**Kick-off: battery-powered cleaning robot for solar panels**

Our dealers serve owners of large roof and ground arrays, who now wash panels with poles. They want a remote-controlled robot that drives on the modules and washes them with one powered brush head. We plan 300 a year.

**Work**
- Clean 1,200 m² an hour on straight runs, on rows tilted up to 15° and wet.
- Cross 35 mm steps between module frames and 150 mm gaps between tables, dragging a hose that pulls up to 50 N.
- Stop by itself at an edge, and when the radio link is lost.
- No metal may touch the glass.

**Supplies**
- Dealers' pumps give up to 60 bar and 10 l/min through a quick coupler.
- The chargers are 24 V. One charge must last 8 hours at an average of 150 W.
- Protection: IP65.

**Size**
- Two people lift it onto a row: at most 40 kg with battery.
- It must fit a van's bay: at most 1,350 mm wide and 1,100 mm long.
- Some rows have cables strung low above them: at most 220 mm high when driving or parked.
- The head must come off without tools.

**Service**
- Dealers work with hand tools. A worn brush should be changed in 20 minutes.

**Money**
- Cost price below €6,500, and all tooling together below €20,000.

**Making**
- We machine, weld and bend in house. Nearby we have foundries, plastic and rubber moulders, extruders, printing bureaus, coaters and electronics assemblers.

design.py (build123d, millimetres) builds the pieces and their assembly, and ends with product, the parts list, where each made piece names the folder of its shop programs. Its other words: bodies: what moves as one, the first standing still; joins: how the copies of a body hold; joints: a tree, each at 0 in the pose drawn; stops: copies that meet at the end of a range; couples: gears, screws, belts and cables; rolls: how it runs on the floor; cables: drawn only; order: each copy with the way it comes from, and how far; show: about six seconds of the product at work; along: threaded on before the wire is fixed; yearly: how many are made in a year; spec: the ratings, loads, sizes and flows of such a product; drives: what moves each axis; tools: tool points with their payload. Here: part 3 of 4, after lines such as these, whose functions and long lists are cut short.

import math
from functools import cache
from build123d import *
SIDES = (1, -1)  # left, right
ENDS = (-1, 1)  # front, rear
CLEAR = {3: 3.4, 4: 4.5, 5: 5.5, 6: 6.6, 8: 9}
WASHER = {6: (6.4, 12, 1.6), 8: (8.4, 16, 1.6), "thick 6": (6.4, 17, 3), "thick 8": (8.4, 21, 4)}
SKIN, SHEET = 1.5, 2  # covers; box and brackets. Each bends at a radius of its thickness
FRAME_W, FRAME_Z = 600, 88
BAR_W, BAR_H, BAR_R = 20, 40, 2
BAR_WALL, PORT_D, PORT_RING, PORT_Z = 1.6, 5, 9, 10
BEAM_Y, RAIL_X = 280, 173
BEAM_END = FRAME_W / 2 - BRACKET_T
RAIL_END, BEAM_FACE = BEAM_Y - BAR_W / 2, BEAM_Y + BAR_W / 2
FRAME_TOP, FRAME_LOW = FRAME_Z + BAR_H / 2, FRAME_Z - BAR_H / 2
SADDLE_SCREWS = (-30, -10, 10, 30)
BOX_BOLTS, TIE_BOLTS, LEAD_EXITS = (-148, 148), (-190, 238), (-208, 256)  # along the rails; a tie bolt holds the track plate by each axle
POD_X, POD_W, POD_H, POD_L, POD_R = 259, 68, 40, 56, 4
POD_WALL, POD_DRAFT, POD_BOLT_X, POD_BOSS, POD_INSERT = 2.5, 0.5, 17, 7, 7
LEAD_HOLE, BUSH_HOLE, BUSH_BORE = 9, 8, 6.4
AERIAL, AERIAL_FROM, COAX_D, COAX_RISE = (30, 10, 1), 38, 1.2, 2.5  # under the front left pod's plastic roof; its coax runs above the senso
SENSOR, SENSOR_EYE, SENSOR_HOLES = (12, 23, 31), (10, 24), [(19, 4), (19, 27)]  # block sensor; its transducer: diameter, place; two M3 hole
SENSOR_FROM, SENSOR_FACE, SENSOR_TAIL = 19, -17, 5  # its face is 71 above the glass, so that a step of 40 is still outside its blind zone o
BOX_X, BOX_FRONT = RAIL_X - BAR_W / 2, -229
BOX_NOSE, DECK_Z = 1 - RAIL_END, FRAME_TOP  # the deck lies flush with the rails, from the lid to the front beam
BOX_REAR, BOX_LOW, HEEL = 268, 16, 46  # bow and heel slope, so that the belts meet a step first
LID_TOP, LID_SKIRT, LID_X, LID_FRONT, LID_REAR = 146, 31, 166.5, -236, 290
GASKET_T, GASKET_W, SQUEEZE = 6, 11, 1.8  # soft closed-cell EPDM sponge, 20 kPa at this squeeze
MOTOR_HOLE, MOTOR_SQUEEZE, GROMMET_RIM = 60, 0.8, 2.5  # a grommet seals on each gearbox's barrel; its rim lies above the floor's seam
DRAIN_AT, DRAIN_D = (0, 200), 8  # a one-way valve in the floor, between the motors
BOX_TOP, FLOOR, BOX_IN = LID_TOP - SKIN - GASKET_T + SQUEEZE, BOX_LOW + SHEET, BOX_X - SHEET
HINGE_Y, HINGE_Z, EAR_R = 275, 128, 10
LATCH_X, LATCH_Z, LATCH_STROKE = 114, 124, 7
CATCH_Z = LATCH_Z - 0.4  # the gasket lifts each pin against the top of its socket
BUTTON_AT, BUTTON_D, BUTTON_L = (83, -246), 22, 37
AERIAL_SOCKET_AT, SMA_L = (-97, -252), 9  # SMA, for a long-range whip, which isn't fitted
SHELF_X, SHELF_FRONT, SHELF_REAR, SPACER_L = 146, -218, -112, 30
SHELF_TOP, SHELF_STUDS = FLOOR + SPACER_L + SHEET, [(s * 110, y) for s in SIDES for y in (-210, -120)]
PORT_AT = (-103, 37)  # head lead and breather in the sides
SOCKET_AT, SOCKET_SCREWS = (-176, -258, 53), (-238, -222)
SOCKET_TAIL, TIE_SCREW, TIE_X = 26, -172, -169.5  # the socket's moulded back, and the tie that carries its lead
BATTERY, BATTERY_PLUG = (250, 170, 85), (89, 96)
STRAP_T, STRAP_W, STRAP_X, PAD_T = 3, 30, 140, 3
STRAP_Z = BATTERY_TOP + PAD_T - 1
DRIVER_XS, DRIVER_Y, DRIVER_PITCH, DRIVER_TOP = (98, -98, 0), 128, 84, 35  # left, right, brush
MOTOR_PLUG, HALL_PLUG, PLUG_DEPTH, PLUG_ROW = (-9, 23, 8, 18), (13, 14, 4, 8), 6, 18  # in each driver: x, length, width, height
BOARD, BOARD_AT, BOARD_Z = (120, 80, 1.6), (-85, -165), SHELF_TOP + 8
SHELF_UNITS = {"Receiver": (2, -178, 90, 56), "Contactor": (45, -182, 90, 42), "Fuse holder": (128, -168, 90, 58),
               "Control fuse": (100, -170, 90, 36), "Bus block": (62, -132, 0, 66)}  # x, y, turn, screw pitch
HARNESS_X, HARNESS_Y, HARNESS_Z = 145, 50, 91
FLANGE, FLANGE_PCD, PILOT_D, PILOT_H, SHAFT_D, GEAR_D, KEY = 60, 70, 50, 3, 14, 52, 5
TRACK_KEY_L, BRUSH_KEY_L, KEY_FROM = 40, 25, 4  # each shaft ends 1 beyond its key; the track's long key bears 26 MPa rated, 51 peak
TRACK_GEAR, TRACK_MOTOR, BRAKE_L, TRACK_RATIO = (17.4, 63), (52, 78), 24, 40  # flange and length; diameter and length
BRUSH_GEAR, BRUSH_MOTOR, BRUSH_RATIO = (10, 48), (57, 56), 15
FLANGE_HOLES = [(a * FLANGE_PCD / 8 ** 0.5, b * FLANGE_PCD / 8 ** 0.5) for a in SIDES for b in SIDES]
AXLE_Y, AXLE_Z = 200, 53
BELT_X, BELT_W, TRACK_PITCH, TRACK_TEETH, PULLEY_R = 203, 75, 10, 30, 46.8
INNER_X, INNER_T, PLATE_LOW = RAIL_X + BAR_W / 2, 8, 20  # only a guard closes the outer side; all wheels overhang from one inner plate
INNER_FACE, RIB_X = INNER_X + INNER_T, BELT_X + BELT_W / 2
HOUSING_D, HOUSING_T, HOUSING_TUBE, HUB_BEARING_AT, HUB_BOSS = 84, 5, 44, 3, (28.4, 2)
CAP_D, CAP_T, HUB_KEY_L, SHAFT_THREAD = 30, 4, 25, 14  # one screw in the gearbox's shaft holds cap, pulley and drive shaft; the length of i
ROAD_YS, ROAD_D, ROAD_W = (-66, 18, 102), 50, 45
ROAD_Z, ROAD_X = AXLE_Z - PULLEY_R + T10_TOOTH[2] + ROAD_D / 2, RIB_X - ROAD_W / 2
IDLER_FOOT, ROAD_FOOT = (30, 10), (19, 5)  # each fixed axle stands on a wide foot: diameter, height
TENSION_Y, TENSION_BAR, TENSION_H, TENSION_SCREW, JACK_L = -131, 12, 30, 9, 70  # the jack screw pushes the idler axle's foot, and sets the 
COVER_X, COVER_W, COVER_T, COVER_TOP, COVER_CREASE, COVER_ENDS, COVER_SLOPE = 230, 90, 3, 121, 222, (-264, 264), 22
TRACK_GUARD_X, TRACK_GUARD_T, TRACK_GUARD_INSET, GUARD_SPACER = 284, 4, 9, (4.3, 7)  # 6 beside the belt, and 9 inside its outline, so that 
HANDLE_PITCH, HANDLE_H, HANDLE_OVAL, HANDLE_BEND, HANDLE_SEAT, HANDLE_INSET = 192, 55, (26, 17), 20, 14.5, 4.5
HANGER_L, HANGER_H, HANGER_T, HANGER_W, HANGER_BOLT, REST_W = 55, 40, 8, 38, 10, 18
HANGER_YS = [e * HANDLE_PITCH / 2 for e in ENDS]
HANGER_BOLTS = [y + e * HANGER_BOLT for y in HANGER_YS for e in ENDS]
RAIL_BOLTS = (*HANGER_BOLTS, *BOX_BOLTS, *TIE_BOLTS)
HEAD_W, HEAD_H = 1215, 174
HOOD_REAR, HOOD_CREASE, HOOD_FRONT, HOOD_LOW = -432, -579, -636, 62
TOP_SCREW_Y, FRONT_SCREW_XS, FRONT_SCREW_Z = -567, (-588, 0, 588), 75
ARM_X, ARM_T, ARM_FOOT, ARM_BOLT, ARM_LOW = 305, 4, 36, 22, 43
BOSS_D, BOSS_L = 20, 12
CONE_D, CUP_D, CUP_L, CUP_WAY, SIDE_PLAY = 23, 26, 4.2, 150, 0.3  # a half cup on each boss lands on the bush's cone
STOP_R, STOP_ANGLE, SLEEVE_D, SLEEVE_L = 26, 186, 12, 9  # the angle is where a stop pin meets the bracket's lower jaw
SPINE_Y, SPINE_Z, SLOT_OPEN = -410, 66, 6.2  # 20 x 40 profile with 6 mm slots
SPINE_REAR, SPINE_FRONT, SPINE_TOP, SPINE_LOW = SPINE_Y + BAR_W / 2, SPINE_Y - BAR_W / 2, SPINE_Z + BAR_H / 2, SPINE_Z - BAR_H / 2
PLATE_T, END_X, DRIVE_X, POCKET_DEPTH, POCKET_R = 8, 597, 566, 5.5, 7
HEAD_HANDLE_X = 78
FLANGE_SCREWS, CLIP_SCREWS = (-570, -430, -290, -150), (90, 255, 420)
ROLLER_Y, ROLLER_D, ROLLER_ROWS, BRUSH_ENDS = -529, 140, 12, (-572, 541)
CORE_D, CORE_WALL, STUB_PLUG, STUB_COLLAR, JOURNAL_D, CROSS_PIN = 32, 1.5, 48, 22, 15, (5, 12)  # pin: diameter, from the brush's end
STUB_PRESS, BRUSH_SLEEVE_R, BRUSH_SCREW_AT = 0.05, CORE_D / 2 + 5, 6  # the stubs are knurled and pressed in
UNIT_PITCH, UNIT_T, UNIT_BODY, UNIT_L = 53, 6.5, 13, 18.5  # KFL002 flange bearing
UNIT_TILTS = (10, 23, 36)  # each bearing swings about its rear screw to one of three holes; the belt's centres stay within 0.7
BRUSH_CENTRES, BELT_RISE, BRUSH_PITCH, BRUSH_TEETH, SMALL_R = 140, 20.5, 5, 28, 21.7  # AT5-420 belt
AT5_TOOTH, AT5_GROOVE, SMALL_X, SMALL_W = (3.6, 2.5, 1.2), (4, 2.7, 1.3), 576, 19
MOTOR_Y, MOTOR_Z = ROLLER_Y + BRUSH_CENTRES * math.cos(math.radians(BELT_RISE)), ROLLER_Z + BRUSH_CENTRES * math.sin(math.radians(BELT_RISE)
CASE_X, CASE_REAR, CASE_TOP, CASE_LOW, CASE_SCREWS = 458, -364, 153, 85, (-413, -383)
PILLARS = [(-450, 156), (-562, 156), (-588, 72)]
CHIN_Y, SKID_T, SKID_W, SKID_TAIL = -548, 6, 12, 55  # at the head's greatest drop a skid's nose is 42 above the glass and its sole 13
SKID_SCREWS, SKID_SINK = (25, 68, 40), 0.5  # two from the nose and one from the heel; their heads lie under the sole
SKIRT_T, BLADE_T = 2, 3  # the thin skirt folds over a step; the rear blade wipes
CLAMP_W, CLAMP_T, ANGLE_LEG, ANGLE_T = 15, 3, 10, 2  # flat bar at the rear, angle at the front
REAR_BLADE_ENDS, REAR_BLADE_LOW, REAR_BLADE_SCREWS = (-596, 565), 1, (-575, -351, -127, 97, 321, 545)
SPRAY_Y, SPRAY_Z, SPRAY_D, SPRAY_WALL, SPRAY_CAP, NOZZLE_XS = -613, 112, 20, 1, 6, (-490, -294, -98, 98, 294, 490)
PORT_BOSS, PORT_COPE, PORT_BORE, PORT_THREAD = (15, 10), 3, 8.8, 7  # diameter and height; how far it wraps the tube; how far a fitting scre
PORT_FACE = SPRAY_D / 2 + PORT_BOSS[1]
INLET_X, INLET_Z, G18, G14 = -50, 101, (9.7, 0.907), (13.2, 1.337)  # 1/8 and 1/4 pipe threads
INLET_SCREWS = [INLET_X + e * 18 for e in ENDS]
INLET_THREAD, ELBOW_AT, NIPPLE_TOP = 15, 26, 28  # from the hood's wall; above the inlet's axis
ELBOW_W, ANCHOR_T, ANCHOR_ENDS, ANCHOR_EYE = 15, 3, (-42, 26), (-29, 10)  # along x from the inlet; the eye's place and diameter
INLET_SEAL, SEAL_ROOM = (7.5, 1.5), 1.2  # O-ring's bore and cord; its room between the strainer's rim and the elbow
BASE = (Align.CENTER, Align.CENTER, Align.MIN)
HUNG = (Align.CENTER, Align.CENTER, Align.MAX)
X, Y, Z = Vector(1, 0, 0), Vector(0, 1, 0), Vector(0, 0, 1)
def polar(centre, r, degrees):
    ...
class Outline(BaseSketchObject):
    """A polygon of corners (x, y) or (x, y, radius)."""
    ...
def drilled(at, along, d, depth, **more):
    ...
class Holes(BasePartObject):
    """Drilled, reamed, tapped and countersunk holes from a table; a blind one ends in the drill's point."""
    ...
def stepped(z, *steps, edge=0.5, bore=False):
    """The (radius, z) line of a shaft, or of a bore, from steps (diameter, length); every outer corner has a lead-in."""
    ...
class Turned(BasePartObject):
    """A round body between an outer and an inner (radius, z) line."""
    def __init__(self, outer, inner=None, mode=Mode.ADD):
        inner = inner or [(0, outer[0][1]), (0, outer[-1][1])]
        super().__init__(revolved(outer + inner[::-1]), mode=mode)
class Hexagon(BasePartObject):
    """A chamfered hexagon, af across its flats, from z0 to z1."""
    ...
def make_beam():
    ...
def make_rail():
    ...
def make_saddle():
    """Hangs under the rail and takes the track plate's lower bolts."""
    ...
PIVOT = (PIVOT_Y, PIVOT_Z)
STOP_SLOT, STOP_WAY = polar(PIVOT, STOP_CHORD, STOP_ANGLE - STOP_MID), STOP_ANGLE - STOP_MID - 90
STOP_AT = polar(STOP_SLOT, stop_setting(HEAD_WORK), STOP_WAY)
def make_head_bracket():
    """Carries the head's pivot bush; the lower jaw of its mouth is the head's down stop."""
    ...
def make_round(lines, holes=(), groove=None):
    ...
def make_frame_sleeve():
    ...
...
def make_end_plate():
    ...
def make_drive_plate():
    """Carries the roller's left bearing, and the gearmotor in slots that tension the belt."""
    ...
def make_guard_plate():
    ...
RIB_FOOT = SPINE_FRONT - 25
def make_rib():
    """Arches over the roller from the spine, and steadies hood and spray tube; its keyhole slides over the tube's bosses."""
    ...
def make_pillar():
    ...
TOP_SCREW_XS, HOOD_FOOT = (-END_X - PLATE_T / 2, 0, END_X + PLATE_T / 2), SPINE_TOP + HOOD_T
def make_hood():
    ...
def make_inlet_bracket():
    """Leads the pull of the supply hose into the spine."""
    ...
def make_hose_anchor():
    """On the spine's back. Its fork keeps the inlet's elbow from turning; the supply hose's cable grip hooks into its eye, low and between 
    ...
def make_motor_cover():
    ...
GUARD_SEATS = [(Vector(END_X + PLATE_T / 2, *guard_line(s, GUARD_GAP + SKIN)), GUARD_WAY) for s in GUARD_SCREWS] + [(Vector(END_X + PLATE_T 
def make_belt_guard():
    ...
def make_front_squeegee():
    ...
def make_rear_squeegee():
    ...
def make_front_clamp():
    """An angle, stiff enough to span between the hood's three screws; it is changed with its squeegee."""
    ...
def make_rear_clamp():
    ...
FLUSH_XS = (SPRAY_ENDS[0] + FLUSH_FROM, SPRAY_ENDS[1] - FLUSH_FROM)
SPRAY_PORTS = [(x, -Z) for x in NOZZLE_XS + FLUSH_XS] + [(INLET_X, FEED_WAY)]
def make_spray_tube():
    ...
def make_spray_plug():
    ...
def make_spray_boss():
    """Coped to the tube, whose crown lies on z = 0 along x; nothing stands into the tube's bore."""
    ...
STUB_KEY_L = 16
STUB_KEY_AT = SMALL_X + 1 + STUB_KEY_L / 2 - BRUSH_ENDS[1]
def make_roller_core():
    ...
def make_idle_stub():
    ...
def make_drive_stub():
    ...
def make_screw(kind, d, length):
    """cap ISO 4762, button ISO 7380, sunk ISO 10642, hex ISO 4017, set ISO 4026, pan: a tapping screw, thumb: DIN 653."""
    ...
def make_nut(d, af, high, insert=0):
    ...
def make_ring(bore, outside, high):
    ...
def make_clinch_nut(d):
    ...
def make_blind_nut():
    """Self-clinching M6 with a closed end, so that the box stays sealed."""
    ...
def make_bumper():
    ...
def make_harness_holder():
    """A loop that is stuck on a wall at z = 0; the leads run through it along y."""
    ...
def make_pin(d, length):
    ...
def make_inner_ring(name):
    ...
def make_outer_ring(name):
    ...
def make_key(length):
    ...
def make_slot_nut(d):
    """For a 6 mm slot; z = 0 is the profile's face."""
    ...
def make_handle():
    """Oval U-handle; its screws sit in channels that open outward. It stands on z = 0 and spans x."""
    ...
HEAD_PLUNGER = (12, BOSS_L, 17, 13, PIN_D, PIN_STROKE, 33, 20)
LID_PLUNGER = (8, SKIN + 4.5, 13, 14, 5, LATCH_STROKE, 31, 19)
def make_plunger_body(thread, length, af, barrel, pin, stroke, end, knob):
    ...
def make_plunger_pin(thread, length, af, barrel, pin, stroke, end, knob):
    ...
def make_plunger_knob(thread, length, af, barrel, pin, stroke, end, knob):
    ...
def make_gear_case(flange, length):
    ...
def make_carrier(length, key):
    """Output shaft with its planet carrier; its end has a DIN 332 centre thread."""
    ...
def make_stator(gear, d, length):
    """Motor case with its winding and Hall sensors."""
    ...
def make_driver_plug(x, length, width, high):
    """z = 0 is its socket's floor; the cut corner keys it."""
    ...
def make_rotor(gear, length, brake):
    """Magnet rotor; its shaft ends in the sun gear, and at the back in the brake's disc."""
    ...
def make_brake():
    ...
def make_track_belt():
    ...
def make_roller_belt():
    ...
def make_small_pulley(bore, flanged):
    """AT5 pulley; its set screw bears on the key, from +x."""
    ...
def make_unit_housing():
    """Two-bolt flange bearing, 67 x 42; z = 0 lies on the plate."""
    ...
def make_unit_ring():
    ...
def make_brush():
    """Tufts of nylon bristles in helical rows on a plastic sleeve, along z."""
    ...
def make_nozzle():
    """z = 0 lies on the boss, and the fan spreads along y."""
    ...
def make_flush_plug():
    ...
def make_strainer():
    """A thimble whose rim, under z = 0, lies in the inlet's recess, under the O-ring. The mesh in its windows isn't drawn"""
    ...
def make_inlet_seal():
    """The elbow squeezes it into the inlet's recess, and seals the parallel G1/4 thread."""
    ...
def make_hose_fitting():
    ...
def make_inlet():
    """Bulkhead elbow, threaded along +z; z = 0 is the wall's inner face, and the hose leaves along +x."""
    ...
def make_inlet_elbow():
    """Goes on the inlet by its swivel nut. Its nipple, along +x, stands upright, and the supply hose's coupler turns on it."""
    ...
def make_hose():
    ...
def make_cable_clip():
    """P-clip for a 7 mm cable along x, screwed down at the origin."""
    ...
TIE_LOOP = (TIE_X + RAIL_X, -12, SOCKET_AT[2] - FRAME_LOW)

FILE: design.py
@cache
def make_lead_tie():
    """Cable tie with a mounting head, which is screwed up against z = 0; the lead runs through it along y."""
    x, y, z = TIE_LOOP
    with BuildPart() as tie:
        with BuildSketch():
            Outline([(-5.5, 5), (-5.5, y - 2.5), (5.5, y - 2.5), (5.5, 5)], r=2)
            Circle(1.9, mode=Mode.SUBTRACT)
        extrude(amount=-SHEET)
        with BuildSketch(Plane.XZ.offset(-y)):
            Outline([(x - 1, z), (x + 1, z), (x + 1, 0), (x - 1, 0)])
            with Locations((x, z)):
                Circle(4.3)
                Circle(3.1, mode=Mode.SUBTRACT)
        extrude(amount=2, both=True)
    return tie.part


@cache
def make_cable_bush(hole, over=0):
    """Its barb catches behind the beam's wall, whose face is z = 0; over: what else it lines before that face."""
    return make_round((stepped(-3, (hole + 0.5, 1.3), (hole, 1.7 + over), (hole + 1.5, 1), edge=0.4), stepped(-3, (BUSH_BORE, 4 + over), edge=0.3, bore=True)))


@cache
def make_grommet(bore, hole, coax=False):
    r = hole / 2
    return make_round(([(r + 1, -1.5), (r + 2, 0), (r, 0), (r, SHEET), (r + 0.7, SHEET), (r - 0.5, SHEET + 2)], [(bore / 2, -1.5), (bore / 2, SHEET + 2)]),
                      [drilled((COAX_RISE, 0, -1.5), Z, COAX_D, SHEET + 3.5)] * coax)


@cache
def make_motor_grommet():
    """z = 0 is the wall's inner face; the bore's wide mouth leads the gearmotor in."""
    r, bore, top = MOTOR_HOLE / 2, GEAR_D / 2 - MOTOR_SQUEEZE, SHEET + 2
    return make_round(([(r - 0.5, -3), (r + 1.5, 0), (r, 0), (r, SHEET), (r + GROMMET_RIM, SHEET), (r + GROMMET_RIM, top)], [(bore, -3), (bore, top - 1.5), (bore + 1.5, top)]))


@cache
def make_drain_valve():
    """z = 0 is the floor's underside; the slit in its dome is drawn shut"""
    r, top = DRAIN_D / 2, SHEET + 0.8
    return make_round(([(r - 2, -3), (r + 0.7, 0), (r, 0), (r, SHEET), (r + 1.5, SHEET), (r + 1, top)], [(0, -3), (0, -2), (r - 1.5, 0), (r - 1.5, top)]))


@cache
def make_sensor():
    """Ultrasonic block sensor. It looks along -y from y = 0, and its moulded-on lead leaves along -z."""
    with BuildPart() as sensor:
        Box(*SENSOR, align=(Align.CENTER, Align.MIN, Align.MIN))
        chamfer(sensor.edges().filter_by(Axis.X), 1)
        with Locations((0, -SENSOR_FACE)):
            Turned([(2, -SENSOR_TAIL), (3, 0)])
        with Locations(Plane((0, 0, SENSOR_EYE[1]), z_dir=Y)):
            Cylinder(SENSOR_EYE[0] / 2, 0.3, align=BASE, mode=Mode.SUBTRACT)
        Holes([drilled((-SENSOR[0] / 2, *p), X, 3.2, SENSOR[0]) for p in SENSOR_HOLES])
    return sensor.part


@cache
def make_button():
    with BuildPart() as button:
        Turned([(7, 5 - BUTTON_L), (7, -24), (BUTTON_D / 2, -24), (BUTTON_D / 2, 0), (13.5, 0), (13.5, 0.8), (11, 2.6)],
               [(0, 5 - BUTTON_L), (0, 3), (8, 2.6), (8, 1.5), (9.4, 1.5), (9.4, 2.6)])
        with Locations([(4 * s, 0, 5 - BUTTON_L) for s in SIDES]):
            Box(0.6, 2.8, 5, align=HUNG)
    return button.part


@cache
def make_socket():
    """Eight-pole socket, M16, whose back is moulded on to its lead; its collar bears on z = 0."""
    with BuildPart() as socket:
        Turned([(4.5, -SOCKET_TAIL), (7, -18), (7, -10), (8, -10), (8, 0), (9.5, 0), (9.5, 2), (7, 2), (7, 10)])
    return socket.part


@cache
def make_plug():
    """A saddle with two screws grips its cable."""
    with BuildPart() as plug:
        Turned([(9, 2.5), (9, 14), (7.5, 14), (7.5, 26), (8.5, 26), (8.5, 33), (5.5, 35), (5.5, 40)], [(7, 2.5), (7, 10), (0, 10), (0, 40)])
        with Locations((0, 0, 37)):
            Box(19, 7, 6)
        with Locations(Plane((0, 3.5, 37), X, Y)), GridLocations(14.5, 0, 2, 1):
            Turned([(2.2, 0), (2.2, 1.2), (1.4, 2)])
    return plug.part


@cache
def make_breather():
    with BuildPart() as vent:
        Turned([(6, -8), (6, 0), (8, 0), (8, 6), (6, 8)])
        Hexagon(17, 0, 3)
    return vent.part


@cache
def make_aerial():
    """Printed dipole; it is stuck on with its face on z = 0."""
    with BuildPart() as aerial:
        Box(*AERIAL, align=BASE)
    return aerial.part


@cache
def make_aerial_socket():
    with BuildPart() as socket:
        Turned([(3.15, -SMA_L), (3.15, SMA_L)], [(0, -SMA_L), (0, SMA_L - 2), (2.3, SMA_L - 2), (2.3, SMA_L)])
        Hexagon(9, 0, 2.5)
    return socket.part


@cache
def make_battery():
    """With two grip recesses, and a socket for each pole in the front face."""
    with BuildPart() as battery:
        with BuildSketch():
            RectangleRounded(*BATTERY[:2], 8)
        extrude(amount=BATTERY[2])
        chamfer(battery.edges().group_by(Axis.Z)[-1], 2)
        with BuildSketch(Plane.XY.offset(BATTERY[2])):
            with GridLocations(0, 110, 1, 2):
                RectangleRounded(100, 24, 8)
        extrude(amount=-14, mode=Mode.SUBTRACT)
        with Locations([(BATTERY_PLUG[0] + 5 * pole, -BATTERY[1] / 2, BATTERY_PLUG[1] - FLOOR - SKIN) for pole in SIDES]):
            Box(7, 20, 7, mode=Mode.SUBTRACT)
    return battery.part


@cache
def make_battery_plug():
    with BuildPart() as plug:
        with Locations((0, 5)):
            Box(7.02, 10, 7.02)
        with Locations((0, -8)):
            Box(8, 16, 8)
    return plug.part


def make_eared(pitch, width, body, hole, base=3):
    """A cased unit on a base with a screw hole at each end; body is its length and height."""
    with BuildPart() as unit:
        with BuildSketch():
            RectangleRounded(pitch + 2.4 * hole, width, 2)
            with GridLocations(pitch, 0, 2, 1):
                Circle(hole / 2, mode=Mode.SUBTRACT)
        extrude(amount=base)
        with BuildSketch():
            RectangleRounded(body[0], width, 2)
        extrude(amount=body[1])
    return unit.part

@cache
def make_driver():
    with BuildPart() as driver:
        add(make_eared(DRIVER_PITCH, 54, (70, DRIVER_TOP - 10), CLEAR[4]))
        with Locations((20, -18, DRIVER_TOP - 10), (-20, -18, DRIVER_TOP - 10)):  # supply and signal plugs
            Box(18, 11, 10, align=BASE)
        with Locations((0, PLUG_ROW, DRIVER_TOP - 10)):  # phases and Hall sensors
            Box(44, 11, 10, align=BASE)
        for x, length, width, high in (MOTOR_PLUG, HALL_PLUG):
            with Locations((x, PLUG_ROW, DRIVER_TOP)):
                Box(length, width, PLUG_DEPTH, align=HUNG, mode=Mode.SUBTRACT)
        with Locations((0, 0, DRIVER_TOP - 10)), GridLocations(6, 0, 11, 1):
            Box(2, 18, 6, align=BASE)
    return driver.part


@cache
def make_receiver():
    return make_eared(SHELF_UNITS["Receiver"][3], 34, (46, 15), CLEAR[3])


def make_terminal_unit(name, width, body, posts):
    with BuildPart() as unit:
        add(make_eared(SHELF_UNITS[name][3], width, body, CLEAR[3]))
        with Locations([(*p, body[1]) for p in posts]):
            Cylinder(3.5, 5, align=BASE)
    return unit.part


@cache
def make_contactor():
    return make_terminal_unit("Contactor", 32, (32, 30), [(9, -8), (-9, -8), (0, 9)])


@cache
def make_fuse_holder():
    return make_terminal_unit("Fuse holder", 22, (48, 18), [(16, 0), (-16, 0)])


@cache
def make_control_fuse():
    return make_terminal_unit("Control fuse", 16, (26, 14), [(8, 0), (-8, 0)])


@cache
def make_bus_block():
    return make_terminal_unit("Bus block", 24, (56, 14), [(x, y) for x in (-22, -11, 0, 11, 22) for y in (-5, 5)])


# ---------------------------------------------------------------- places

def at(point, way=Z, x=None):
    """A piece's origin at point, with its z along way."""
    way = Vector(way)
    return Plane(Vector(point), x_dir=x or (X if abs(way.X) < 0.5 else Z), z_dir=way).location


def both(x, points, way=1):
    """At (y, z) points on the left side, then on the right; z points outward, or inward if way is -1."""
    return [at((s * x, *p), X * s * way) for s in SIDES for p in points]


def left(x, points, way=1, up=None):
    return [at((x, *p), X * way, up) for p in points]


def in_pods(*places):
    return [pod * p for pod in PODS for p in places]


DRIVE, IDLE = [(AXLE_Y, AXLE_Z)], [(-AXLE_Y, AXLE_Z)]
PODS = [at((s * POD_X, e * BEAM_FACE, FRAME_Z), Y * e, X * -e) for e in ENDS for s in SIDES]
RAIL_PORTS = [at((s * RAIL_X, e * RAIL_END, FRAME_Z + k * PORT_Z), Y * e) for e in ENDS for s in SIDES for k in ENDS]
LATCHES = [at((s * LATCH_X, LID_FRONT, LATCH_Z), -Y) for s in SIDES]
HANDLES = [at((s * COVER_X, 0, COVER_TOP), Z, Y) for s in SIDES]
HEAD_HANDLE = at((HEAD_HANDLE_X, SPINE_REAR, SPINE_Z - PORT_Z), Y)
UNIT_WAY, ACROSS_BELT = [Vector(0, *polar((0, 0), 1, angle)) for angle in (UNIT_TILTS[0], BELT_RISE + 90)]  # keys and pulley grooves of the roller's drive stand square to its belt
BRUSH_MOTOR_AT = at((DRIVE_X, *MOTOR), X, Z)
BRUSH_SHAFT_AT = at((DRIVE_X, *MOTOR), X, ACROSS_BELT)
BEARING_UNITS = [at((-END_X, *ROLLER), X, UNIT_WAY), at((DRIVE_X, *ROLLER), -X, UNIT_WAY)]
BEARING_RINGS = [at((-END_X, *ROLLER), X, -Z), at((DRIVE_X, *ROLLER), -X, -Z)]
ROLLER_TURN = Pos(0, *ROLLER) * Rot(X=BELT_RISE)
CUP_UP = Vector(0, *polar((0, 0), 1, CUP_WAY))
STOP_UP = Vector(0, *polar((0, 0), 1, STOP_WAY))
SPRAY_BOSSES = [at(Vector(x, *SPRAY) + way * (SPRAY_D / 2), way) for x, way in SPRAY_PORTS]
SMALL_PULLEYS = left(SMALL_X, [MOTOR, ROLLER], up=ACROSS_BELT)
ARM_BOLTS = [(s * (ARM_X + ARM_T - ARM_BOLT), SPINE_REAR, SPINE_Z + e * PORT_Z) for s in SIDES for e in ENDS]
ANCHOR_BOLTS = [(x, SPINE_REAR, SPINE_Z + PORT_Z) for x in INLET_SCREWS]
LEAD_GROMMETS = both(BOX_IN, [(y, FRAME_Z) for y in LEAD_EXITS])
DECK_IN, JACK_X = DECK_Z - SHEET, INNER_FACE + TENSION_BAR / 2

PLACES = {
    # frame
    "Beam": [Pos(0, -BEAM_Y, FRAME_Z), Pos(0, BEAM_Y, FRAME_Z) * Rot(Z=180)],
    "Rail": [Pos(s * RAIL_X, 0, FRAME_Z) * Rot(Z=90) for s in SIDES],
    "Frame screw": [p * Pos(Z=BAR_W + WASHER[6][2]) for p in RAIL_PORTS],
    "Frame washer": [p * Pos(Z=BAR_W) for p in RAIL_PORTS],
    "Frame sleeve": RAIL_PORTS,
    "Cable bush": [at((s * RAIL_X, e * RAIL_END, FRAME_Z), Y * -e) for e in ENDS for s in SIDES],
    "Saddle": [Pos(s * RAIL_X, 0, FRAME_LOW) for s in SIDES],
    "Saddle sleeve": [Pos(s * RAIL_X, y, FRAME_LOW) for s in SIDES for y in SADDLE_SCREWS],
    "Saddle screw": [Pos(s * RAIL_X, y, FRAME_TOP) for s in SIDES for y in SADDLE_SCREWS],
    "Head bracket": [Pos(BEAM_END), Pos(-FRAME_W / 2), Rot(Z=180) * Pos(-FRAME_W / 2), Rot(Z=180) * Pos(BEAM_END)],
    "Bracket screw": both(FRAME_W / 2, [(-BEAM_Y, FRAME_Z + PORT_Z), (BEAM_Y, FRAME_Z + PORT_Z), (BEAM_Y, FRAME_Z - PORT_Z)]),
    "Pivot bush": both(FRAME_W / 2, [PIVOT]),
    "Stop sleeve": both(FRAME_W / 2, [(-BEAM_Y, FRAME_Z - PORT_Z)]),
    "Up stop screw": both(FRAME_W / 2 + SLEEVE_L, [(-BEAM_Y, FRAME_Z - PORT_Z)]),
    "Socket bracket": [Pos(-RAIL_X)],
    "Socket bracket screw": [at((-RAIL_X, y, FRAME_LOW - SHEET), -Z) for y in (*SOCKET_SCREWS, TIE_SCREW)],
    "Head socket": [at(SOCKET_AT, -Y)],
    "Head socket nut": [at(Vector(SOCKET_AT) + Y * SHEET, Y)],
    "Head plug": [at(SOCKET_AT, -Y)],
    "Lead tie": [Pos(-RAIL_X, TIE_SCREW, FRAME_LOW)],
    # pods
    "Pod": PODS,
    "Pod cover": in_pods(Pos(Z=POD_L)),
    "Pod cover screw": in_pods(*[Pos(*p, POD_L + POD_SEAT) for p in POD_SCREWS]),
    "Pod screw": in_pods(*[at((e * POD_BOLT_X, 0, -BAR_WALL), -Z) for e in ENDS]),
    "Pod plate": in_pods(Pos(Z=POD_WALL)),
    "Pod bush": PODS,
    "Pod nut": in_pods(Pos(-POD_BOLT_X, 0, POD_NUT_Z), Pos(POD_BOLT_X, 0, POD_NUT_Z + SHEET)),
    "Sensor bracket": PODS,
    "Edge sensor": in_pods(Pos(0, SENSOR_FACE, SENSOR_FROM)),
    "Sensor screw": in_pods(*[at((-SENSOR[0] / 2, *p), -X) for p in SENSOR_SCREWS]),
    # box
    "Box tray": [Pos()],
    "Box side": [Pos(s * (BOX_X - SHEET / 2)) for s in SIDES],
    "Deck": [Pos()],
    "Deck nut": [at((*p, DECK_IN), -Z) for p in DECK_NUTS],
    "Latch socket": [at((s * LATCH_X, BOX_FRONT, CATCH_Z), Y) for s in SIDES],
    "Battery tray": [Pos(Z=FLOOR)],
    "Side nut": both(BOX_IN, [(y, FRAME_Z) for y in RAIL_BOLTS], -1),
    "Hinge nut": both(BOX_IN, [(HINGE_Y, HINGE_Z)], -1),
    "Strap nut": [at((s * STRAP_X, 0, STRAP_Z - SKIN), -Z) for s in SIDES],
    "Floor stud": [Pos(*p, BOX_LOW) for p in DRIVER_STUDS + SHELF_STUDS],
    "Cover rest": [at((s * INNER_X, y, HANGER_TOP), -Z, X * s) for s in SIDES for y in BOX_BOLTS],
    "Box screw": both(INNER_X + HANGER_T, [(y, FRAME_Z) for y in BOX_BOLTS]),
    "Harness holder": both(BOX_IN, [(e * HARNESS_Y, HARNESS_Z) for e in ENDS], -1),
    "Sensor grommet": LEAD_GROMMETS[1:],
    "Aerial grommet": LEAD_GROMMETS[:1],
    "Lead grommet": [at((-BOX_IN, *PORT_AT), -X)],
    "Motor grommet": both(BOX_IN, DRIVE),
    "Drain valve": [Pos(*DRAIN_AT, BOX_LOW)],
    "Breather": [at((BOX_X, *PORT_AT), X)],
    "Breather nut": [at((BOX_IN, *PORT_AT), -X)],
    "Aerial": [PODS[0] * Pos(0, POD_H / 2 - POD_WALL, POD_L) * Rot(X=-POD_DRAFT) * at((0, 0, AERIAL_FROM - POD_L), -Y)],
    "Aerial socket": [Pos(*AERIAL_SOCKET_AT, DECK_Z)],
    "Aerial nut": [at((*AERIAL_SOCKET_AT, DECK_IN), -Z)],
    "Power button": [Pos(*BUTTON_AT, DECK_Z)],
    "Button nut": [at((*BUTTON_AT, DECK_IN), -Z)],
    "Driver": [Pos(x, DRIVER_Y, FLOOR) for x in DRIVER_XS],
    "Floor nut": [Pos(*p, FLOOR + 3) for p in DRIVER_STUDS],
    "Shelf": [Pos()],
    "Shelf spacer": [Pos(*p, FLOOR) for p in SHELF_STUDS],
    "Shelf screw": [Pos(*p, SHELF_TOP) for p in SHELF_STUDS],
    "Board post": [Pos(*p, SHELF_TOP - SHEET) for p in BOARD_POSTS],
    "Controller board": [Pos(*BOARD_AT, BOARD_Z)],
    "Board screw": [Pos(*p, BOARD_Z + BOARD[2]) for p in BOARD_POSTS],
    **{name: [Pos(x, y, SHELF_TOP) * Rot(Z=turn)] for name, (x, y, turn, pitch) in SHELF_UNITS.items()},
    "Unit nut": [at((*p, SHELF_TOP - SHEET), -Z) for p in UNIT_SCREWS],
    "Unit screw": [Pos(*p, SHELF_TOP + 3) for p in UNIT_SCREWS],
    "Battery": [Pos(Z=FLOOR + SKIN)],
    "Battery plug": [Pos(BATTERY_PLUG[0] + 5 * pole, -BATTERY[1] / 2, BATTERY_PLUG[1]) for pole in SIDES],
    "Battery strap": [Pos(Z=STRAP_Z)],
    "Strap pad": [Pos(Z=STRAP_Z - PAD_T)],
    "Thumb screw": [Pos(s * STRAP_X, 0, STRAP_Z + STRAP_T) for s in SIDES],
    # lid
    "Lid": [Pos()],
    "Lid gasket": [Pos(Z=LID_TOP - SKIN - GASKET_T)],
    "Lid pivot": both(BOX_X, [(HINGE_Y, HINGE_Z)]),
    "Lid pivot screw": both(BOX_X + LID_PIVOT_L + 1.5, [(HINGE_Y, HINGE_Z)]),
    "Latch body": LATCHES, "Latch pin": LATCHES, "Latch knob": LATCHES,
    "Latch nut": [p * Pos(Z=-SKIN) * Rot(X=180) for p in LATCHES],
    # tracks
    "Inner plate": [Pos(s * (INNER_X + INNER_T / 2)) for s in SIDES],
    **{name: both(INNER_X, DRIVE) for name in ("Track gear case", "Track carrier", "Track stator", "Track rotor", "Track brake")},
    "Track key": [p * Pos(SHAFT_D / 2 - 3, 0, KEY_FROM + TRACK_KEY_L / 2) for p in both(INNER_X, DRIVE)],
    **{name: [Pos(x + size[0], DRIVER_Y + PLUG_ROW, FLOOR + DRIVER_TOP - PLUG_DEPTH) for x in DRIVER_XS] for name, size in (("Motor plug", MOTOR_PLUG), ("Hall plug", HALL_PLUG))},
    "Bearing housing": both(INNER_FACE, DRIVE),
    "Housing screw": both(INNER_FACE + HOUSING_T, [(AXLE_Y + a, AXLE_Z + b) for a, b in FLANGE_HOLES]),
    **{f"Hub bearing {ring}": [p * Pos(Z=x) for p in both(0, DRIVE) for x in HUB_BEARING_XS] for ring in ("outer", "inner")},
    "Drive pulley": [p * Rot(Z=180) for p in both(BELT_X, DRIVE)],
    "Drive shaft": both(SHAFT_X, DRIVE),
    "Hub key": [p * Pos(3 - KEY - HUB_D / 2, 0, HUB_KEY_AT) for p in both(SHAFT_X, DRIVE)],
    "Hub cap": both(HUB_END, DRIVE),
    "Hub screw": both(HUB_END + CAP_T, DRIVE),
    "Idler": both(BELT_X, IDLE),
    **{f"Idler bearing {ring}": [p * Pos(Z=z) for p in both(BELT_X, IDLE) for z in (0, BELT_W - SEAT_6002[1])] for ring in ("outer", "inner")},
    "Idler spacer": both(BELT_X + SEAT_6002[1], IDLE),
    "Idler axle": both(INNER_FACE, IDLE),
    "Tension bar": [Pos(s * JACK_X, TENSION_Y, AXLE_Z) for s in SIDES],
    "Tension screw": both(INNER_X, TENSION_BOLTS, -1),
    "Jack screw": [at((s * JACK_X, IDLER_FOOT[0] / 2 - AXLE_Y + JACK_L, AXLE_Z), Y) for s in SIDES],
    "Jack nut": [at((s * JACK_X, TENSION_Y + TENSION_BAR / 2, AXLE_Z), Y) for s in SIDES],
    "Axle washer": both(BELT_OUT, IDLE),
    "Axle screw": both(BELT_OUT + WASHER["thick 8"][2], IDLE),
    "Idler washer": both(INNER_X, IDLE, -1),
    "Idler bolt": both(INNER_X - WASHER[8][2], IDLE, -1),
    "Road wheel": both(ROAD_X, ROADS),
    **{f"Road bearing {ring}": [p * Pos(Z=z) for p in both(ROAD_X, ROADS) for z in (0, ROAD_W - SEAT_6000[1])] for ring in ("outer", "inner")},
    "Road spacer": both(ROAD_X + SEAT_6000[1], ROADS),
    "Road axle": both(INNER_FACE, ROADS),
    "Inner plate screw": both(INNER_X, ROADS, -1),
    "Road washer": both(ROAD_OUT, ROADS),
    "Road screw": both(ROAD_OUT + WASHER["thick 6"][2], ROADS),
    "Track belt": [at((s * BELT_X, 0, AXLE_Z), X * s, Y) for s in SIDES],
    "Saddle bolt": both(INNER_FACE, SADDLE_BOLTS),
    "Tie washer": both(INNER_FACE, [(y, FRAME_Z) for y in TIE_BOLTS]),
    "Tie bolt": both(INNER_FACE + WASHER["thick 6"][2], [(y, FRAME_Z) for y in TIE_BOLTS]),
    "Hanger": [at((s * INNER_FACE, y, HANGER_TOP), -Z, X * s) for s in SIDES for y in HANGER_YS],
    "Hanger washer": both(INNER_FACE + HANGER_T, [(y, FRAME_Z) for y in HANGER_BOLTS]),
    "Hanger bolt": both(INNER_FACE + HANGER_T + WASHER[6][2], [(y, FRAME_Z) for y in HANGER_BOLTS]),
    "Track cover": [Pos(s * COVER_X, 0, COVER_TOP) for s in SIDES],
    "Track guard": [Pos(s * (TRACK_GUARD_X + TRACK_GUARD_T / 2)) for s in SIDES],
    "Track guard spacer": both(INNER_X + HANGER_L, REST_ENDS),
    "Track guard screw": both(TRACK_GUARD_X + TRACK_GUARD_T, REST_ENDS),
    "Handle": HANDLES + [HEAD_HANDLE],
    "Handle screw": [p * Pos(e * HANDLE_PITCH / 2, 0, HANDLE_SEAT) for p in HANDLES for e in ENDS],
    # head
    "Spine": [Pos(0, SPINE_Y, SPINE_Z)],
    "Left arm": [Pos(ARM_X)],
    "Right arm": [Pos(-ARM_X)],
    "Plunger boss": [at((s * ARM_X, *PIVOT), X * s, CUP_UP) for s in SIDES],
    "Large slot nut": [at(p, Y) for p in ARM_BOLTS + ANCHOR_BOLTS] + [HEAD_HANDLE * Pos(e * HANDLE_PITCH / 2) for e in ENDS],
    "Small slot nut": ([Pos(x, SPINE_Y, SPINE_TOP) for x in (*FLANGE_SCREWS, *CLIP_SCREWS, *INLET_SCREWS)]
                       + [at((x, SPINE_FRONT, SPINE_Z - PORT_Z), -Y) for x in REAR_BLADE_SCREWS] + [at((0, SPINE_FRONT, SPINE_Z + PORT_Z), -Y)]),
    "Arm washer": [at(Vector(p) + Y * ARM_T, Y) for p in ARM_BOLTS],
    "Arm screw": [at(Vector(p) + Y * (ARM_T + WASHER["thick 6"][2]), Y) for p in ARM_BOLTS],
    "Head handle screw": [HEAD_HANDLE * Pos(e * HANDLE_PITCH / 2, 0, HANDLE_SEAT) for e in ENDS],
    **{name: both(ARM_X + BOSS_L, [PIVOT]) for name in ("Plunger body", "Plunger pin", "Plunger knob")},
    "Down stop screw": both(ARM_X + ARM_T + WASHER[6][2], [STOP_AT]),
    "Down stop washer": both(ARM_X + ARM_T, [STOP_AT]),
    "Stop pin": both(ARM_X, [STOP_AT], -1),
    "End plate": [Pos(-END_X - PLATE_T)],
    "Drive plate": [Pos(DRIVE_X)],
    "Guard plate": [Pos(END_X)],
    "Rib": [Pos(-PLATE_T / 2)],
    "Rib screw": [at((0, RIB_FOOT, SPINE_Z + PORT_Z), -Y)],
    "Spine screw": left(-END_X - PLATE_T, SPINE_PORTS, -1) + left(DRIVE_X + PLATE_T, SPINE_PORTS),
    "Spray screw": left(-END_X - PLATE_T, [SPRAY], -1) + left(DRIVE_X + PLATE_T, [SPRAY]),
    "Pillar": left(DRIVE_X + PLATE_T, PILLARS),
    "Pillar screw": left(END_X + PLATE_T, PILLARS),
    "Bearing unit housing": BEARING_UNITS,
    "Bearing unit ring": BEARING_RINGS,
    "Bearing set screw": [p * at((JOURNAL_D / 2 + 5, 0, UNIT_L - 3), X) for p in BEARING_RINGS],
    "Bearing unit screw": [p * Pos(e * UNIT_PITCH / 2, 0, UNIT_T) for p in BEARING_UNITS for e in ENDS],
    "Roller core": [ROLLER_TURN],
    "Brush": left(BRUSH_ENDS[0], [ROLLER], up=ACROSS_BELT),
    "Idle stub": left(BRUSH_ENDS[0], [ROLLER], -1, ACROSS_BELT),
    "Drive stub": left(BRUSH_ENDS[1], [ROLLER], up=ACROSS_BELT),
    "Cross pin": [ROLLER_TURN * Pos(BRUSH_ENDS[1] - CROSS_PIN[1], 0, -20)],
    "Brush screw": [ROLLER_TURN * Pos(BRUSH_ENDS[0] + BRUSH_SCREW_AT, 0, BRUSH_SLEEVE_R)],
    "Brush gear case": [BRUSH_MOTOR_AT], "Brush stator": [BRUSH_MOTOR_AT], "Brush carrier": [BRUSH_SHAFT_AT], "Brush rotor": [BRUSH_SHAFT_AT],
    "Gearmotor screw": [BRUSH_MOTOR_AT * Pos(*p, PLATE_T) for p in FLANGE_HOLES],
    "Motor key": [BRUSH_SHAFT_AT * Pos(SHAFT_D / 2 - 3, 0, KEY_FROM + BRUSH_KEY_L / 2)],
    "Pulley key": [at((BRUSH_ENDS[1], *ROLLER), X, ACROSS_BELT) * Pos(JOURNAL_D / 2 - 3, 0, STUB_KEY_AT)],
    "Motor pulley": SMALL_PULLEYS[:1],
    "Roller pulley": SMALL_PULLEYS[1:],
    "Pulley set screw": [p * at((d / 2 + 2 + 10, 0, SMALL_W / 2), X) for p, d in zip(SMALL_PULLEYS, (SHAFT_D, JOURNAL_D))],
    "Roller belt": [at((SMALL_X + 1.5, *polar(ROLLER, BRUSH_CENTRES / 2, BELT_RISE)), X, ACROSS_BELT.cross(X))],
    "Belt guard": [Pos()],
    "Guard screw": [at(p, -way) for p, way in GUARD_SEATS],
    "Skid": [Pos(s * (END_X + PLATE_T / 2)) for s in SIDES],
    "Skid screw": [at(p + X * s * (END_X + PLATE_T / 2) + way * (SKID_SINK + 0.02 - SKID_T), -way) for s in SIDES for p, way in SKID_SEATS],
    "Hood": [Pos()],
    "Hood screw": [Pos(x, TOP_SCREW_Y, HEAD_H) for x in TOP_SCREW_XS],
    "Flange screw": [Pos(x, SPINE_Y, HOOD_FOOT) for x in FLANGE_SCREWS],
    "Cable clip": [Pos(x, SPINE_Y, HOOD_FOOT) for x in CLIP_SCREWS],
    "Clip screw": [Pos(x, SPINE_Y, HOOD_FOOT + SKIN) for x in CLIP_SCREWS],
    "Motor cover": [Pos()],
    "Motor cover bumper": [Pos(DRIVE_X - BRUSH_GEAR[1] - BRUSH_MOTOR[1] + 5, MOTOR_Y, CASE_TOP - SKIN)],
    "Motor cover screw": [Pos(DRIVE_X + PLATE_T / 2, CASE_SCREWS[0], CASE_TOP), at((DRIVE_X + PLATE_T / 2, CASE_SCREWS[1], CASE_LOW), -Z)],
    "Front squeegee": [at((0, IN_FRONT + SKIRT_T, FRONT_SCREW_Z), -Y)],
    "Front clamp": [at((0, IN_FRONT + SKIRT_T + ANGLE_T, FRONT_SCREW_Z), -Y)],
    "Front clamp screw": [at((x, HOOD_FRONT, FRONT_SCREW_Z), -Y) for x in FRONT_SCREW_XS],
    "Front clamp nut": [at((x, IN_FRONT + SKIRT_T + ANGLE_T, FRONT_SCREW_Z), Y) for x in FRONT_SCREW_XS],
    "Rear squeegee": [at((0, SPINE_FRONT, SPINE_Z - PORT_Z), -Y)],
    "Rear clamp": [at((0, SPINE_FRONT - BLADE_T, SPINE_Z - PORT_Z), -Y)],
    "Rear clamp screw": [at((x, SPINE_FRONT - BLADE_T - CLAMP_T, SPINE_Z - PORT_Z), -Y) for x in REAR_BLADE_SCREWS],
    "Spray tube": [Pos(0, *SPRAY)],
    "Spray plug": left(-END_X, [SPRAY]) + left(DRIVE_X, [SPRAY], -1),
    "Spray boss": SPRAY_BOSSES,
    "Nozzle": [at((x, SPRAY_Y, SPRAY_Z - PORT_FACE), -Z, Y) for x in NOZZLE_XS],
    "Flush plug": [at((x, SPRAY_Y, SPRAY_Z - PORT_FACE), -Z) for x in FLUSH_XS],
    "Hose fitting": [SPRAY_BOSSES[-1] * Pos(Z=PORT_BOSS[1])],
    "Hose": [Pos(INLET_X)],
    "Water inlet": [at((INLET_X, IN_REAR, INLET_Z), Y, Z)],
    "Inlet elbow": [at((INLET_X, IN_REAR, INLET_Z), Y, Z)],
    "Inlet bracket": [Pos()],
    "Inlet screw": [Pos(x, SPINE_Y, HOOD_FOOT + SHEET) for x in INLET_SCREWS],
    "Inlet nut": [at((INLET_X, HOOD_REAR + SHEET, INLET_Z), Y)],
    "Inlet strainer": [at((INLET_X, IN_REAR + INLET_THREAD - SEAL_ROOM, INLET_Z), Y, Z)],
    "Inlet seal": [at((INLET_X, IN_REAR + INLET_THREAD - SEAL_ROOM / 2, INLET_Z), Y, Z)],
    "Hose anchor": [Pos(INLET_X, SPINE_REAR)],
    "Anchor screw": [at(Vector(p) + Y * ANCHOR_T, Y) for p in ANCHOR_BOLTS],
}


def copies(name, piece):
    return [place * piece for place in PLACES[name]]


if __name__ == "__main__":
    assembly = Compound(children=[
        *copies("Beam", make_beam()),  # Beam
        *copies("Rail", make_rail()),  # Rail
        *copies("Frame screw", make_screw("button", 6, 40)),  # Frame screw
        *copies("Frame washer", make_ring(*WASHER[6])),  # Frame washer
        *copies("Frame sleeve", make_frame_sleeve()),  # Frame sleeve
        *copies("Cable bush", make_cable_bush(BUSH_HOLE)),  # Cable bush
        *copies("Saddle", make_saddle()),  # Saddle
        *copies("Saddle sleeve", make_saddle_sleeve()),  # Saddle sleeve
        *copies("Saddle screw", make_screw("sunk", 4, 50)),  # Saddle screw
        *copies("Head bracket", make_head_bracket()),  # Head bracket
        *copies("Bracket screw", make_screw("button", 6, 20)),  # Bracket screw
        *copies("Pivot bush", make_pivot_bush()),  # Pivot bush
        *copies("Stop sleeve", make_stop_sleeve()),  # Stop sleeve
        *copies("Up stop screw", make_screw("cap", 6, 30)),  # Up stop screw
        *copies("Socket bracket", make_socket_bracket()),  # Socket bracket
        *copies("Socket bracket screw", make_screw("pan", 3.5, 16)),  # Socket bracket screw
        *copies("Head socket", make_socket()),  # Head socket
        *copies("Head socket nut", make_nut(16, 19, 3)),  # Head socket nut
        *copies("Head plug", make_plug()),  # Head plug
        *copies("Lead tie", make_lead_tie()),  # Lead tie
        *copies("Pod", make_pod()),  # Pod
        *copies("Pod cover", make_pod_cover()),  # Pod cover
        *copies("Pod cover screw", make_screw("button", 3, 8)),  # Pod cover screw
        *copies("Pod screw", make_screw("button", 4, 16)),  # Pod screw
        *copies("Pod plate", make_pod_plate()),  # Pod plate
        *copies("Pod bush", make_cable_bush(LEAD_HOLE, POD_NUT_Z)),  # Pod bush
        *copies("Pod nut", make_nut(4, 7, 3.2, 1.8)),  # Pod nut
        *copies("Edge sensor", make_sensor()),  # Edge sensor
        *copies("Sensor bracket", make_sensor_bracket()),  # Sensor bracket
        *copies("Sensor screw", make_screw("button", 3, 16)),  # Sensor screw
        *copies("Box tray", make_box_tray()),  # Box tray
        *copies("Box side", make_box_side()),  # Box side
        *copies("Deck", make_deck()),  # Deck
        *copies("Deck nut", make_blind_nut()),  # Deck nut
        *copies("Latch socket", make_latch_socket()),  # Latch socket
        *copies("Battery tray", make_battery_tray()),  # Battery tray
        *copies("Side nut", make_blind_nut()),  # Side nut
        *copies("Hinge nut", make_clinch_nut(5)),  # Hinge nut
        *copies("Strap nut", make_clinch_nut(5)),  # Strap nut
        *copies("Floor stud", make_pin(4, 12)),  # Floor stud
        *copies("Cover rest", make_cover_rest()),  # Cover rest
        *copies("Box screw", make_screw("cap", 6, 35)),  # Box screw
        *copies("Harness holder", make_harness_holder()),  # Harness holder
        *copies("Sensor grommet", make_grommet(3, LEAD_HOLE)),  # Sensor grommet
        *copies("Aerial grommet", make_grommet(3, LEAD_HOLE, True)),  # Aerial grommet
        *copies("Lead grommet", make_grommet(6, 12.2)),  # Lead grommet
        *copies("Motor grommet", make_motor_grommet()),  # Motor grommet
        *copies("Drain valve", make_drain_valve()),  # Drain valve
        *copies("Breather", make_breather()),  # Breather
        *copies("Breather nut", make_nut(12, 17, 5)),  # Breather nut
        *copies("Aerial", make_aerial()),  # Aerial

        *copies("Aerial socket", make_aerial_socket()),  # Aerial socket
        *copies("Aerial nut", make_nut(6.3, 9, 2)),  # Aerial nut
        *copies("Power button", make_button()),  # Power button
        *copies("Button nut", make_nut(BUTTON_D, 25, 3)),  # Button nut
        *copies("Driver", make_driver()),  # Driver
        *copies("Floor nut", make_nut(4, 7, 3.2, 1.8)),  # Floor nut
        *copies("Shelf", make_shelf()),  # Shelf
        *copies("Shelf spacer", make_nut(4, 7, SPACER_L)),  # Shelf spacer
        *copies("Shelf screw", make_screw("button", 4, 8)),  # Shelf screw
        *copies("Board post", make_ring(3, 4.2, BOARD_Z - SHELF_TOP + SHEET)),  # Board post
        *copies("Controller board", make_controller_board()),  # Controller board
        *copies("Board screw", make_screw("button", 3, 8)),  # Board screw
        *copies("Receiver", make_receiver()),  # Receiver
        *copies("Contactor", make_contactor()),  # Contactor
        *copies("Fuse holder", make_fuse_holder()),  # Fuse holder
        *copies("Control fuse", make_control_fuse()),  # Control fuse
        *copies("Bus block", make_bus_block()),  # Bus block
        *copies("Unit nut", make_clinch_nut(3)),  # Unit nut
        *copies("Unit screw", make_screw("button", 3, 8)),  # Unit screw
        *copies("Battery", make_battery()),  # Battery
        *copies("Battery plug", make_battery_plug()),  # Battery plug
        *copies("Battery strap", make_battery_strap()),  # Battery strap
        *copies("Strap pad", make_strap_pad()),  # Strap pad
        *copies("Thumb screw", make_screw("thumb", 5, 10)),  # Thumb screw
        *copies("Lid", make_lid()),  # Lid
        *copies("Lid gasket", make_lid_gasket()),  # Lid gasket
        *copies("Lid pivot", make_lid_pivot()),  # Lid pivot
        *copies("Lid pivot screw", make_screw("button", 5, 12)),  # Lid pivot screw
        *copies("Latch body", make_plunger_body(*LID_PLUNGER)),  # Latch body
        *copies("Latch pin", make_plunger_pin(*LID_PLUNGER)),  # Latch pin
        *copies("Latch knob", make_plunger_knob(*LID_PLUNGER)),  # Latch knob
        *copies("Latch nut", make_nut(8, 13, 4)),  # Latch nut
        *copies("Inner plate", make_inner_plate()),  # Inner plate
        *copies("Track gear case", make_gear_case(*TRACK_GEAR)),  # Track gear case
        *copies("Track carrier", make_carrier(TRACK_GEAR[1], TRACK_KEY_L)),  # Track carrier
        *copies("Track stator", make_stator(TRACK_GEAR[1], *TRACK_MOTOR)),  # Track stator
        *copies("Track rotor", make_rotor(TRACK_GEAR[1], TRACK_MOTOR[1], True)),  # Track rotor
        *copies("Track brake", make_brake()),  # Track brake
        *copies("Track key", make_key(TRACK_KEY_L)),  # Track key
        *copies("Motor plug", make_driver_plug(*MOTOR_PLUG)),  # Motor plug
        *copies("Hall plug", make_driver_plug(*HALL_PLUG)),  # Hall plug
        *copies("Bearing housing", make_bearing_housing()),  # Bearing housing
        *copies("Housing screw", make_screw("cap", 5, 22)),  # Housing screw
        *copies("Hub bearing outer", make_outer_ring("6805")),  # Hub bearing outer
        *copies("Hub bearing inner", make_inner_ring("6805")),  # Hub bearing inner
        *copies("Drive pulley", make_drive_pulley()),  # Drive pulley
        *copies("Drive shaft", make_drive_shaft()),  # Drive shaft
        *copies("Hub key", make_key(HUB_KEY_L)),  # Hub key
        *copies("Hub cap", make_hub_cap()),  # Hub cap
        *copies("Hub screw", make_screw("cap", 5, 65)),  # Hub screw
        *copies("Idler", make_idler()),  # Idler
        *copies("Idler bearing outer", make_outer_ring("6002")),  # Idler bearing outer
        *copies("Idler bearing inner", make_inner_ring("6002")),  # Idler bearing inner
        *copies("Idler spacer", make_idler_spacer()),  # Idler spacer
        *copies("Idler axle", make_idler_axle()),  # Idler axle
        *copies("Tension bar", make_tension_bar()),  # Tension bar
        *copies("Tension screw", make_screw("button", 5, 16)),  # Tension screw
        *copies("Jack screw", make_screw("hex", 6, JACK_L)),  # Jack screw
        *copies("Jack nut", make_nut(6, 10, 3)),  # Jack nut
        *copies("Axle washer", make_ring(*WASHER["thick 8"])),  # Axle washer
        *copies("Axle screw", make_screw("cap", 8, 20)),  # Axle screw
        *copies("Idler washer", make_ring(*WASHER[8])),  # Idler washer
        *copies("Idler bolt", make_screw("hex", 8, 20)),  # Idler bolt
        *copies("Road wheel", make_road_wheel()),  # Road wheel
        *copies("Road bearing outer", make_outer_ring("6000")),  # Road bearing outer
        *copies("Road bearing inner", make_inner_ring("6000")),  # Road bearing inner
        *copies("Road spacer", make_road_spacer()),  # Road spacer
        *copies("Road axle", make_road_axle()),  # Road axle
        *copies("Inner plate screw", make_screw("button", 6, 16)),  # Inner plate screw
        *copies("Road washer", make_ring(*WASHER["thick 6"])),  # Road washer
        *copies("Road screw", make_screw("button", 6, 16)),  # Road screw
        *copies("Track belt", make_track_belt()),  # Track belt
        *copies("Saddle bolt", make_screw("button", 6, 20)),  # Saddle bolt
        *copies("Tie washer", make_ring(*WASHER["thick 6"])),  # Tie washer
        *copies("Tie bolt", make_screw("cap", 6, 40)),  # Tie bolt
        *copies("Hanger", make_hanger()),  # Hanger
        *copies("Hanger washer", make_ring(*WASHER[6])),  # Hanger washer
        *copies("Hanger bolt", make_screw("cap", 6, 45)),  # Hanger bolt
        *copies("Track cover", make_track_cover()),  # Track cover
        *copies("Track guard", make_track_guard()),  # Track guard
        *copies("Track guard spacer", make_ring(*GUARD_SPACER, TRACK_GUARD_X - INNER_X - HANGER_L)),  # Track guard spacer
        *copies("Track guard screw", make_screw("cap", 4, 60)),  # Track guard screw
        *copies("Handle", make_handle()),  # Handle
        *copies("Handle screw", make_screw("cap", 6, 25)),  # Handle screw
        *copies("Spine", make_spine()),  # Spine
        *copies("Left arm", make_left_arm()),  # Left arm
        *copies("Right arm", make_right_arm()),  # Right arm
        *copies("Plunger boss", make_plunger_boss()),  # Plunger boss
        *copies("Large slot nut", make_slot_nut(6)),  # Large slot nut
        *copies("Small slot nut", make_slot_nut(4)),  # Small slot nut
        *copies("Arm washer", make_ring(*WASHER["thick 6"])),  # Arm washer
        *copies("Arm screw", make_screw("cap", 6, 12)),  # Arm screw
        *copies("Head handle screw", make_screw("cap", 6, 20)),  # Head handle screw
        *copies("Plunger body", make_plunger_body(*HEAD_PLUNGER)),  # Plunger body
        *copies("Plunger pin", make_plunger_pin(*HEAD_PLUNGER)),  # Plunger pin
        *copies("Plunger knob", make_plunger_knob(*HEAD_PLUNGER)),  # Plunger knob
        *copies("Down stop screw", make_screw("cap", 6, 12)),  # Down stop screw
        *copies("Down stop washer", make_ring(*WASHER[6])),  # Down stop washer
        *copies("Stop pin", make_stop_pin()),  # Stop pin
        *copies("End plate", make_end_plate()),  # End plate
        *copies("Drive plate", make_drive_plate()),  # Drive plate
        *copies("Guard plate", make_guard_plate()),  # Guard plate
        *copies("Rib", make_rib()),  # Rib
        *copies("Rib screw", make_screw("cap", 4, 30)),  # Rib screw
        *copies("Spine screw", make_screw("sunk", 5, 25)),  # Spine screw
        *copies("Spray screw", make_screw("sunk", 5, 16)),  # Spray screw
        *copies("Pillar", make_pillar()),  # Pillar
        *copies("Pillar screw", make_screw("sunk", 5, 40)),  # Pillar screw
        *copies("Bearing unit housing", make_unit_housing()),  # Bearing unit housing
        *copies("Bearing unit ring", make_unit_ring()),  # Bearing unit ring
        *copies("Bearing set screw", make_screw("set", 4, 5)),  # Bearing set screw
        *copies("Bearing unit screw", make_screw("button", 6, 14)),  # Bearing unit screw
        *copies("Roller core", make_roller_core()),  # Roller core
        *copies("Brush", make_brush()),  # Brush
        *copies("Idle stub", make_idle_stub()),  # Idle stub
        *copies("Drive stub", make_drive_stub()),  # Drive stub
        *copies("Cross pin", make_pin(CROSS_PIN[0], 40)),  # Cross pin
        *copies("Brush screw", make_screw("button", 4, 8)),  # Brush screw
        *copies("Brush gear case", make_gear_case(*BRUSH_GEAR)),  # Brush gear case
        *copies("Brush stator", make_stator(BRUSH_GEAR[1], *BRUSH_MOTOR)),  # Brush stator
        *copies("Brush carrier", make_carrier(BRUSH_GEAR[1], BRUSH_KEY_L)),  # Brush carrier
        *copies("Brush rotor", make_rotor(BRUSH_GEAR[1], BRUSH_MOTOR[1], False)),  # Brush rotor
        *copies("Gearmotor screw", make_screw("button", 5, 16)),  # Gearmotor screw
        *copies("Motor key", make_key(BRUSH_KEY_L)),  # Motor key
        *copies("Pulley key", make_key(STUB_KEY_L)),  # Pulley key
        *copies("Motor pulley", make_small_pulley(SHAFT_D, True)),  # Motor pulley
        *copies("Roller pulley", make_small_pulley(JOURNAL_D, False)),  # Roller pulley
        *copies("Pulley set screw", make_screw("set", 4, 10)),  # Pulley set screw
        *copies("Roller belt", make_roller_belt()),  # Roller belt
        *copies("Belt guard", make_belt_guard()),  # Belt guard
        *copies("Guard screw", make_screw("button", 4, 8)),  # Guard screw
        *copies("Skid", make_skid()),  # Skid
        *copies("Skid screw", make_screw("sunk", 4, 14)),  # Skid screw
        *copies("Hood", make_hood()),  # Hood
        *copies("Hood screw", make_screw("button", 4, 8)),  # Hood screw
        *copies("Flange screw", make_screw("button", 4, 6)),  # Flange screw
        *copies("Cable clip", make_cable_clip()),  # Cable clip
        *copies("Clip screw", make_screw("button", 4, 8)),  # Clip screw
        *copies("Motor cover", make_motor_cover()),  # Motor cover
        *copies("Motor cover bumper", make_bumper()),  # Motor cover bumper
        *copies("Motor cover screw", make_screw("button", 4, 8)),  # Motor cover screw
        *copies("Front squeegee", make_front_squeegee()),  # Front squeegee
        *copies("Front clamp", make_front_clamp()),  # Front clamp
        *copies("Front clamp screw", make_screw("button", 4, 12)),  # Front clamp screw
        *copies("Front clamp nut", make_nut(4, 7, 3.2, 1.8)),  # Front clamp nut
        *copies("Rear squeegee", make_rear_squeegee()),  # Rear squeegee
        *copies("Rear clamp", make_rear_clamp()),  # Rear clamp
        *copies("Rear clamp screw", make_screw("button", 4, 10)),  # Rear clamp screw
        *copies("Spray tube", make_spray_tube()),  # Spray tube
        *copies("Spray plug", make_spray_plug()),  # Spray plug
        *copies("Spray boss", make_spray_boss()),  # Spray boss
        *copies("Nozzle", make_nozzle()),  # Nozzle
        *copies("Flush plug", make_flush_plug()),  # Flush plug
        *copies("Hose fitting", make_hose_fitting()),  # Hose fitting
        *copies("Hose", make_hose()),  # Hose
        *copies("Water inlet", make_inlet()),  # Water inlet
        *copies("Inlet elbow", make_inlet_elbow()),  # Inlet elbow
        *copies("Inlet bracket", make_inlet_bracket()),  # Inlet bracket
        *copies("Inlet screw", make_screw("button", 4, 8)),  # Inlet screw
        *copies("Inlet nut", make_nut(G14[0], 18, 5)),  # Inlet nut
        *copies("Inlet strainer", make_strainer()),  # Inlet strainer
        *copies("Inlet seal", make_inlet_seal()),  # Inlet seal
        *copies("Hose anchor", make_hose_anchor()),  # Hose anchor
        *copies("Anchor screw", make_screw("button", 6, 8)),  # Anchor screw
    ])


# ---------------------------------------------------------------- product

PROFILE, ALU, ALU_SHEET, STAINLESS, TURNING, ACETAL = "aluminium 6063-T6", "aluminium 6061-T6", "aluminium 5052-H32", "stainless steel 304", "stainless steel 303", "acetal (POM)"
WHITE, BLUE, BRIGHT, DARK, HARD = "#efe9e7 paint", "#2478cc paint", "aluminium", "black anodised aluminium", "dark grey anodised aluminium"
STEEL, BLACK, PALE, RUBBER = "stainless steel", "black plastic", "#e9e4e2 plastic", "black rubber"
TRACK_UNIT = "brushless motor 24 V 120 W with Hall sensors, power-off brake and planetary gearbox 40:1, IP67 with lip seal, flying leads"
BRUSH_UNIT = "brushless motor 24 V 120 W with Hall sensors and planetary gearbox 15:1, IP65"
LATCH, PLUNGER = "spring index plunger M8 x 1, pin 5, with rest position", "spring index plunger M12 x 1.5, pin 8, with rest position"
FLANGE_UNIT = "self-aligning flange bearing KFL002, sealed, stainless"


def made(folder, material, finish):
    return {"folder": folder, "material": material, "finish": finish}


def standard(name):
    return {"bought": name, "finish": STEEL, "material": STAINLESS}


def unit(name, finish, grams, *threads, **more):
    return {"bought": name, "finish": finish, "grams": grams, **({"threads": list(threads)} if threads else {}), **more}


def male(d, pitch, z0, z1, x=0, y=0):
    return {"male": True, "d": d, "pitch": pitch, "from": [x, y, z0], "to": [x, y, z1]}


def female(*sizes):
    return {**male(*sizes), "male": False}


def flange_threads(depth):
    return [female(5, 0.8, 0, -depth, *p) for p in FLANGE_HOLES]


def set_thread(bore):
    return {"male": False, "d": 4, "pitch": 0.7, "from": [SMALL_R - 1, 0, SMALL_W / 2], "to": [bore / 2 + 2.3, 0, SMALL_W / 2]}


BLIND_NUT = unit("blind self-clinching nut M6, stainless", STEEL, 5, female(6, 1, -0.9, 7.8))
# Machine screws are set with medium threadlocker, unless they have a nylon-insert nut or a lock nut; it isn't listed as a join
PIECES = {
    "Beam": made("beam", PROFILE, BRIGHT),
    "Rail": made("rail", PROFILE, BRIGHT),
    "Frame screw": standard("ISO7380 M6x40"),
    "Frame washer": standard("ISO7089 M6"),
    "Frame sleeve": made("frame_sleeve", ALU, BRIGHT),
    "Cable bush": unit("snap-in cable bush 8 x 6.4, nylon", BLACK, 0.2, material="PA6"),
    "Saddle": made("saddle", ALU, BRIGHT),
    "Saddle sleeve": made("saddle_sleeve", ALU, BRIGHT),
    "Saddle screw": standard("ISO10642 M4x50"),
    "Head bracket": made("head_bracket", STAINLESS, STEEL),
    "Bracket screw": standard("ISO7380 M6x20"),
    "Pivot bush": made("pivot_bush", ACETAL, "white plastic"),
    "Stop sleeve": made("stop_sleeve", TURNING, STEEL),
    "Up stop screw": standard("ISO4762 M6x30"),
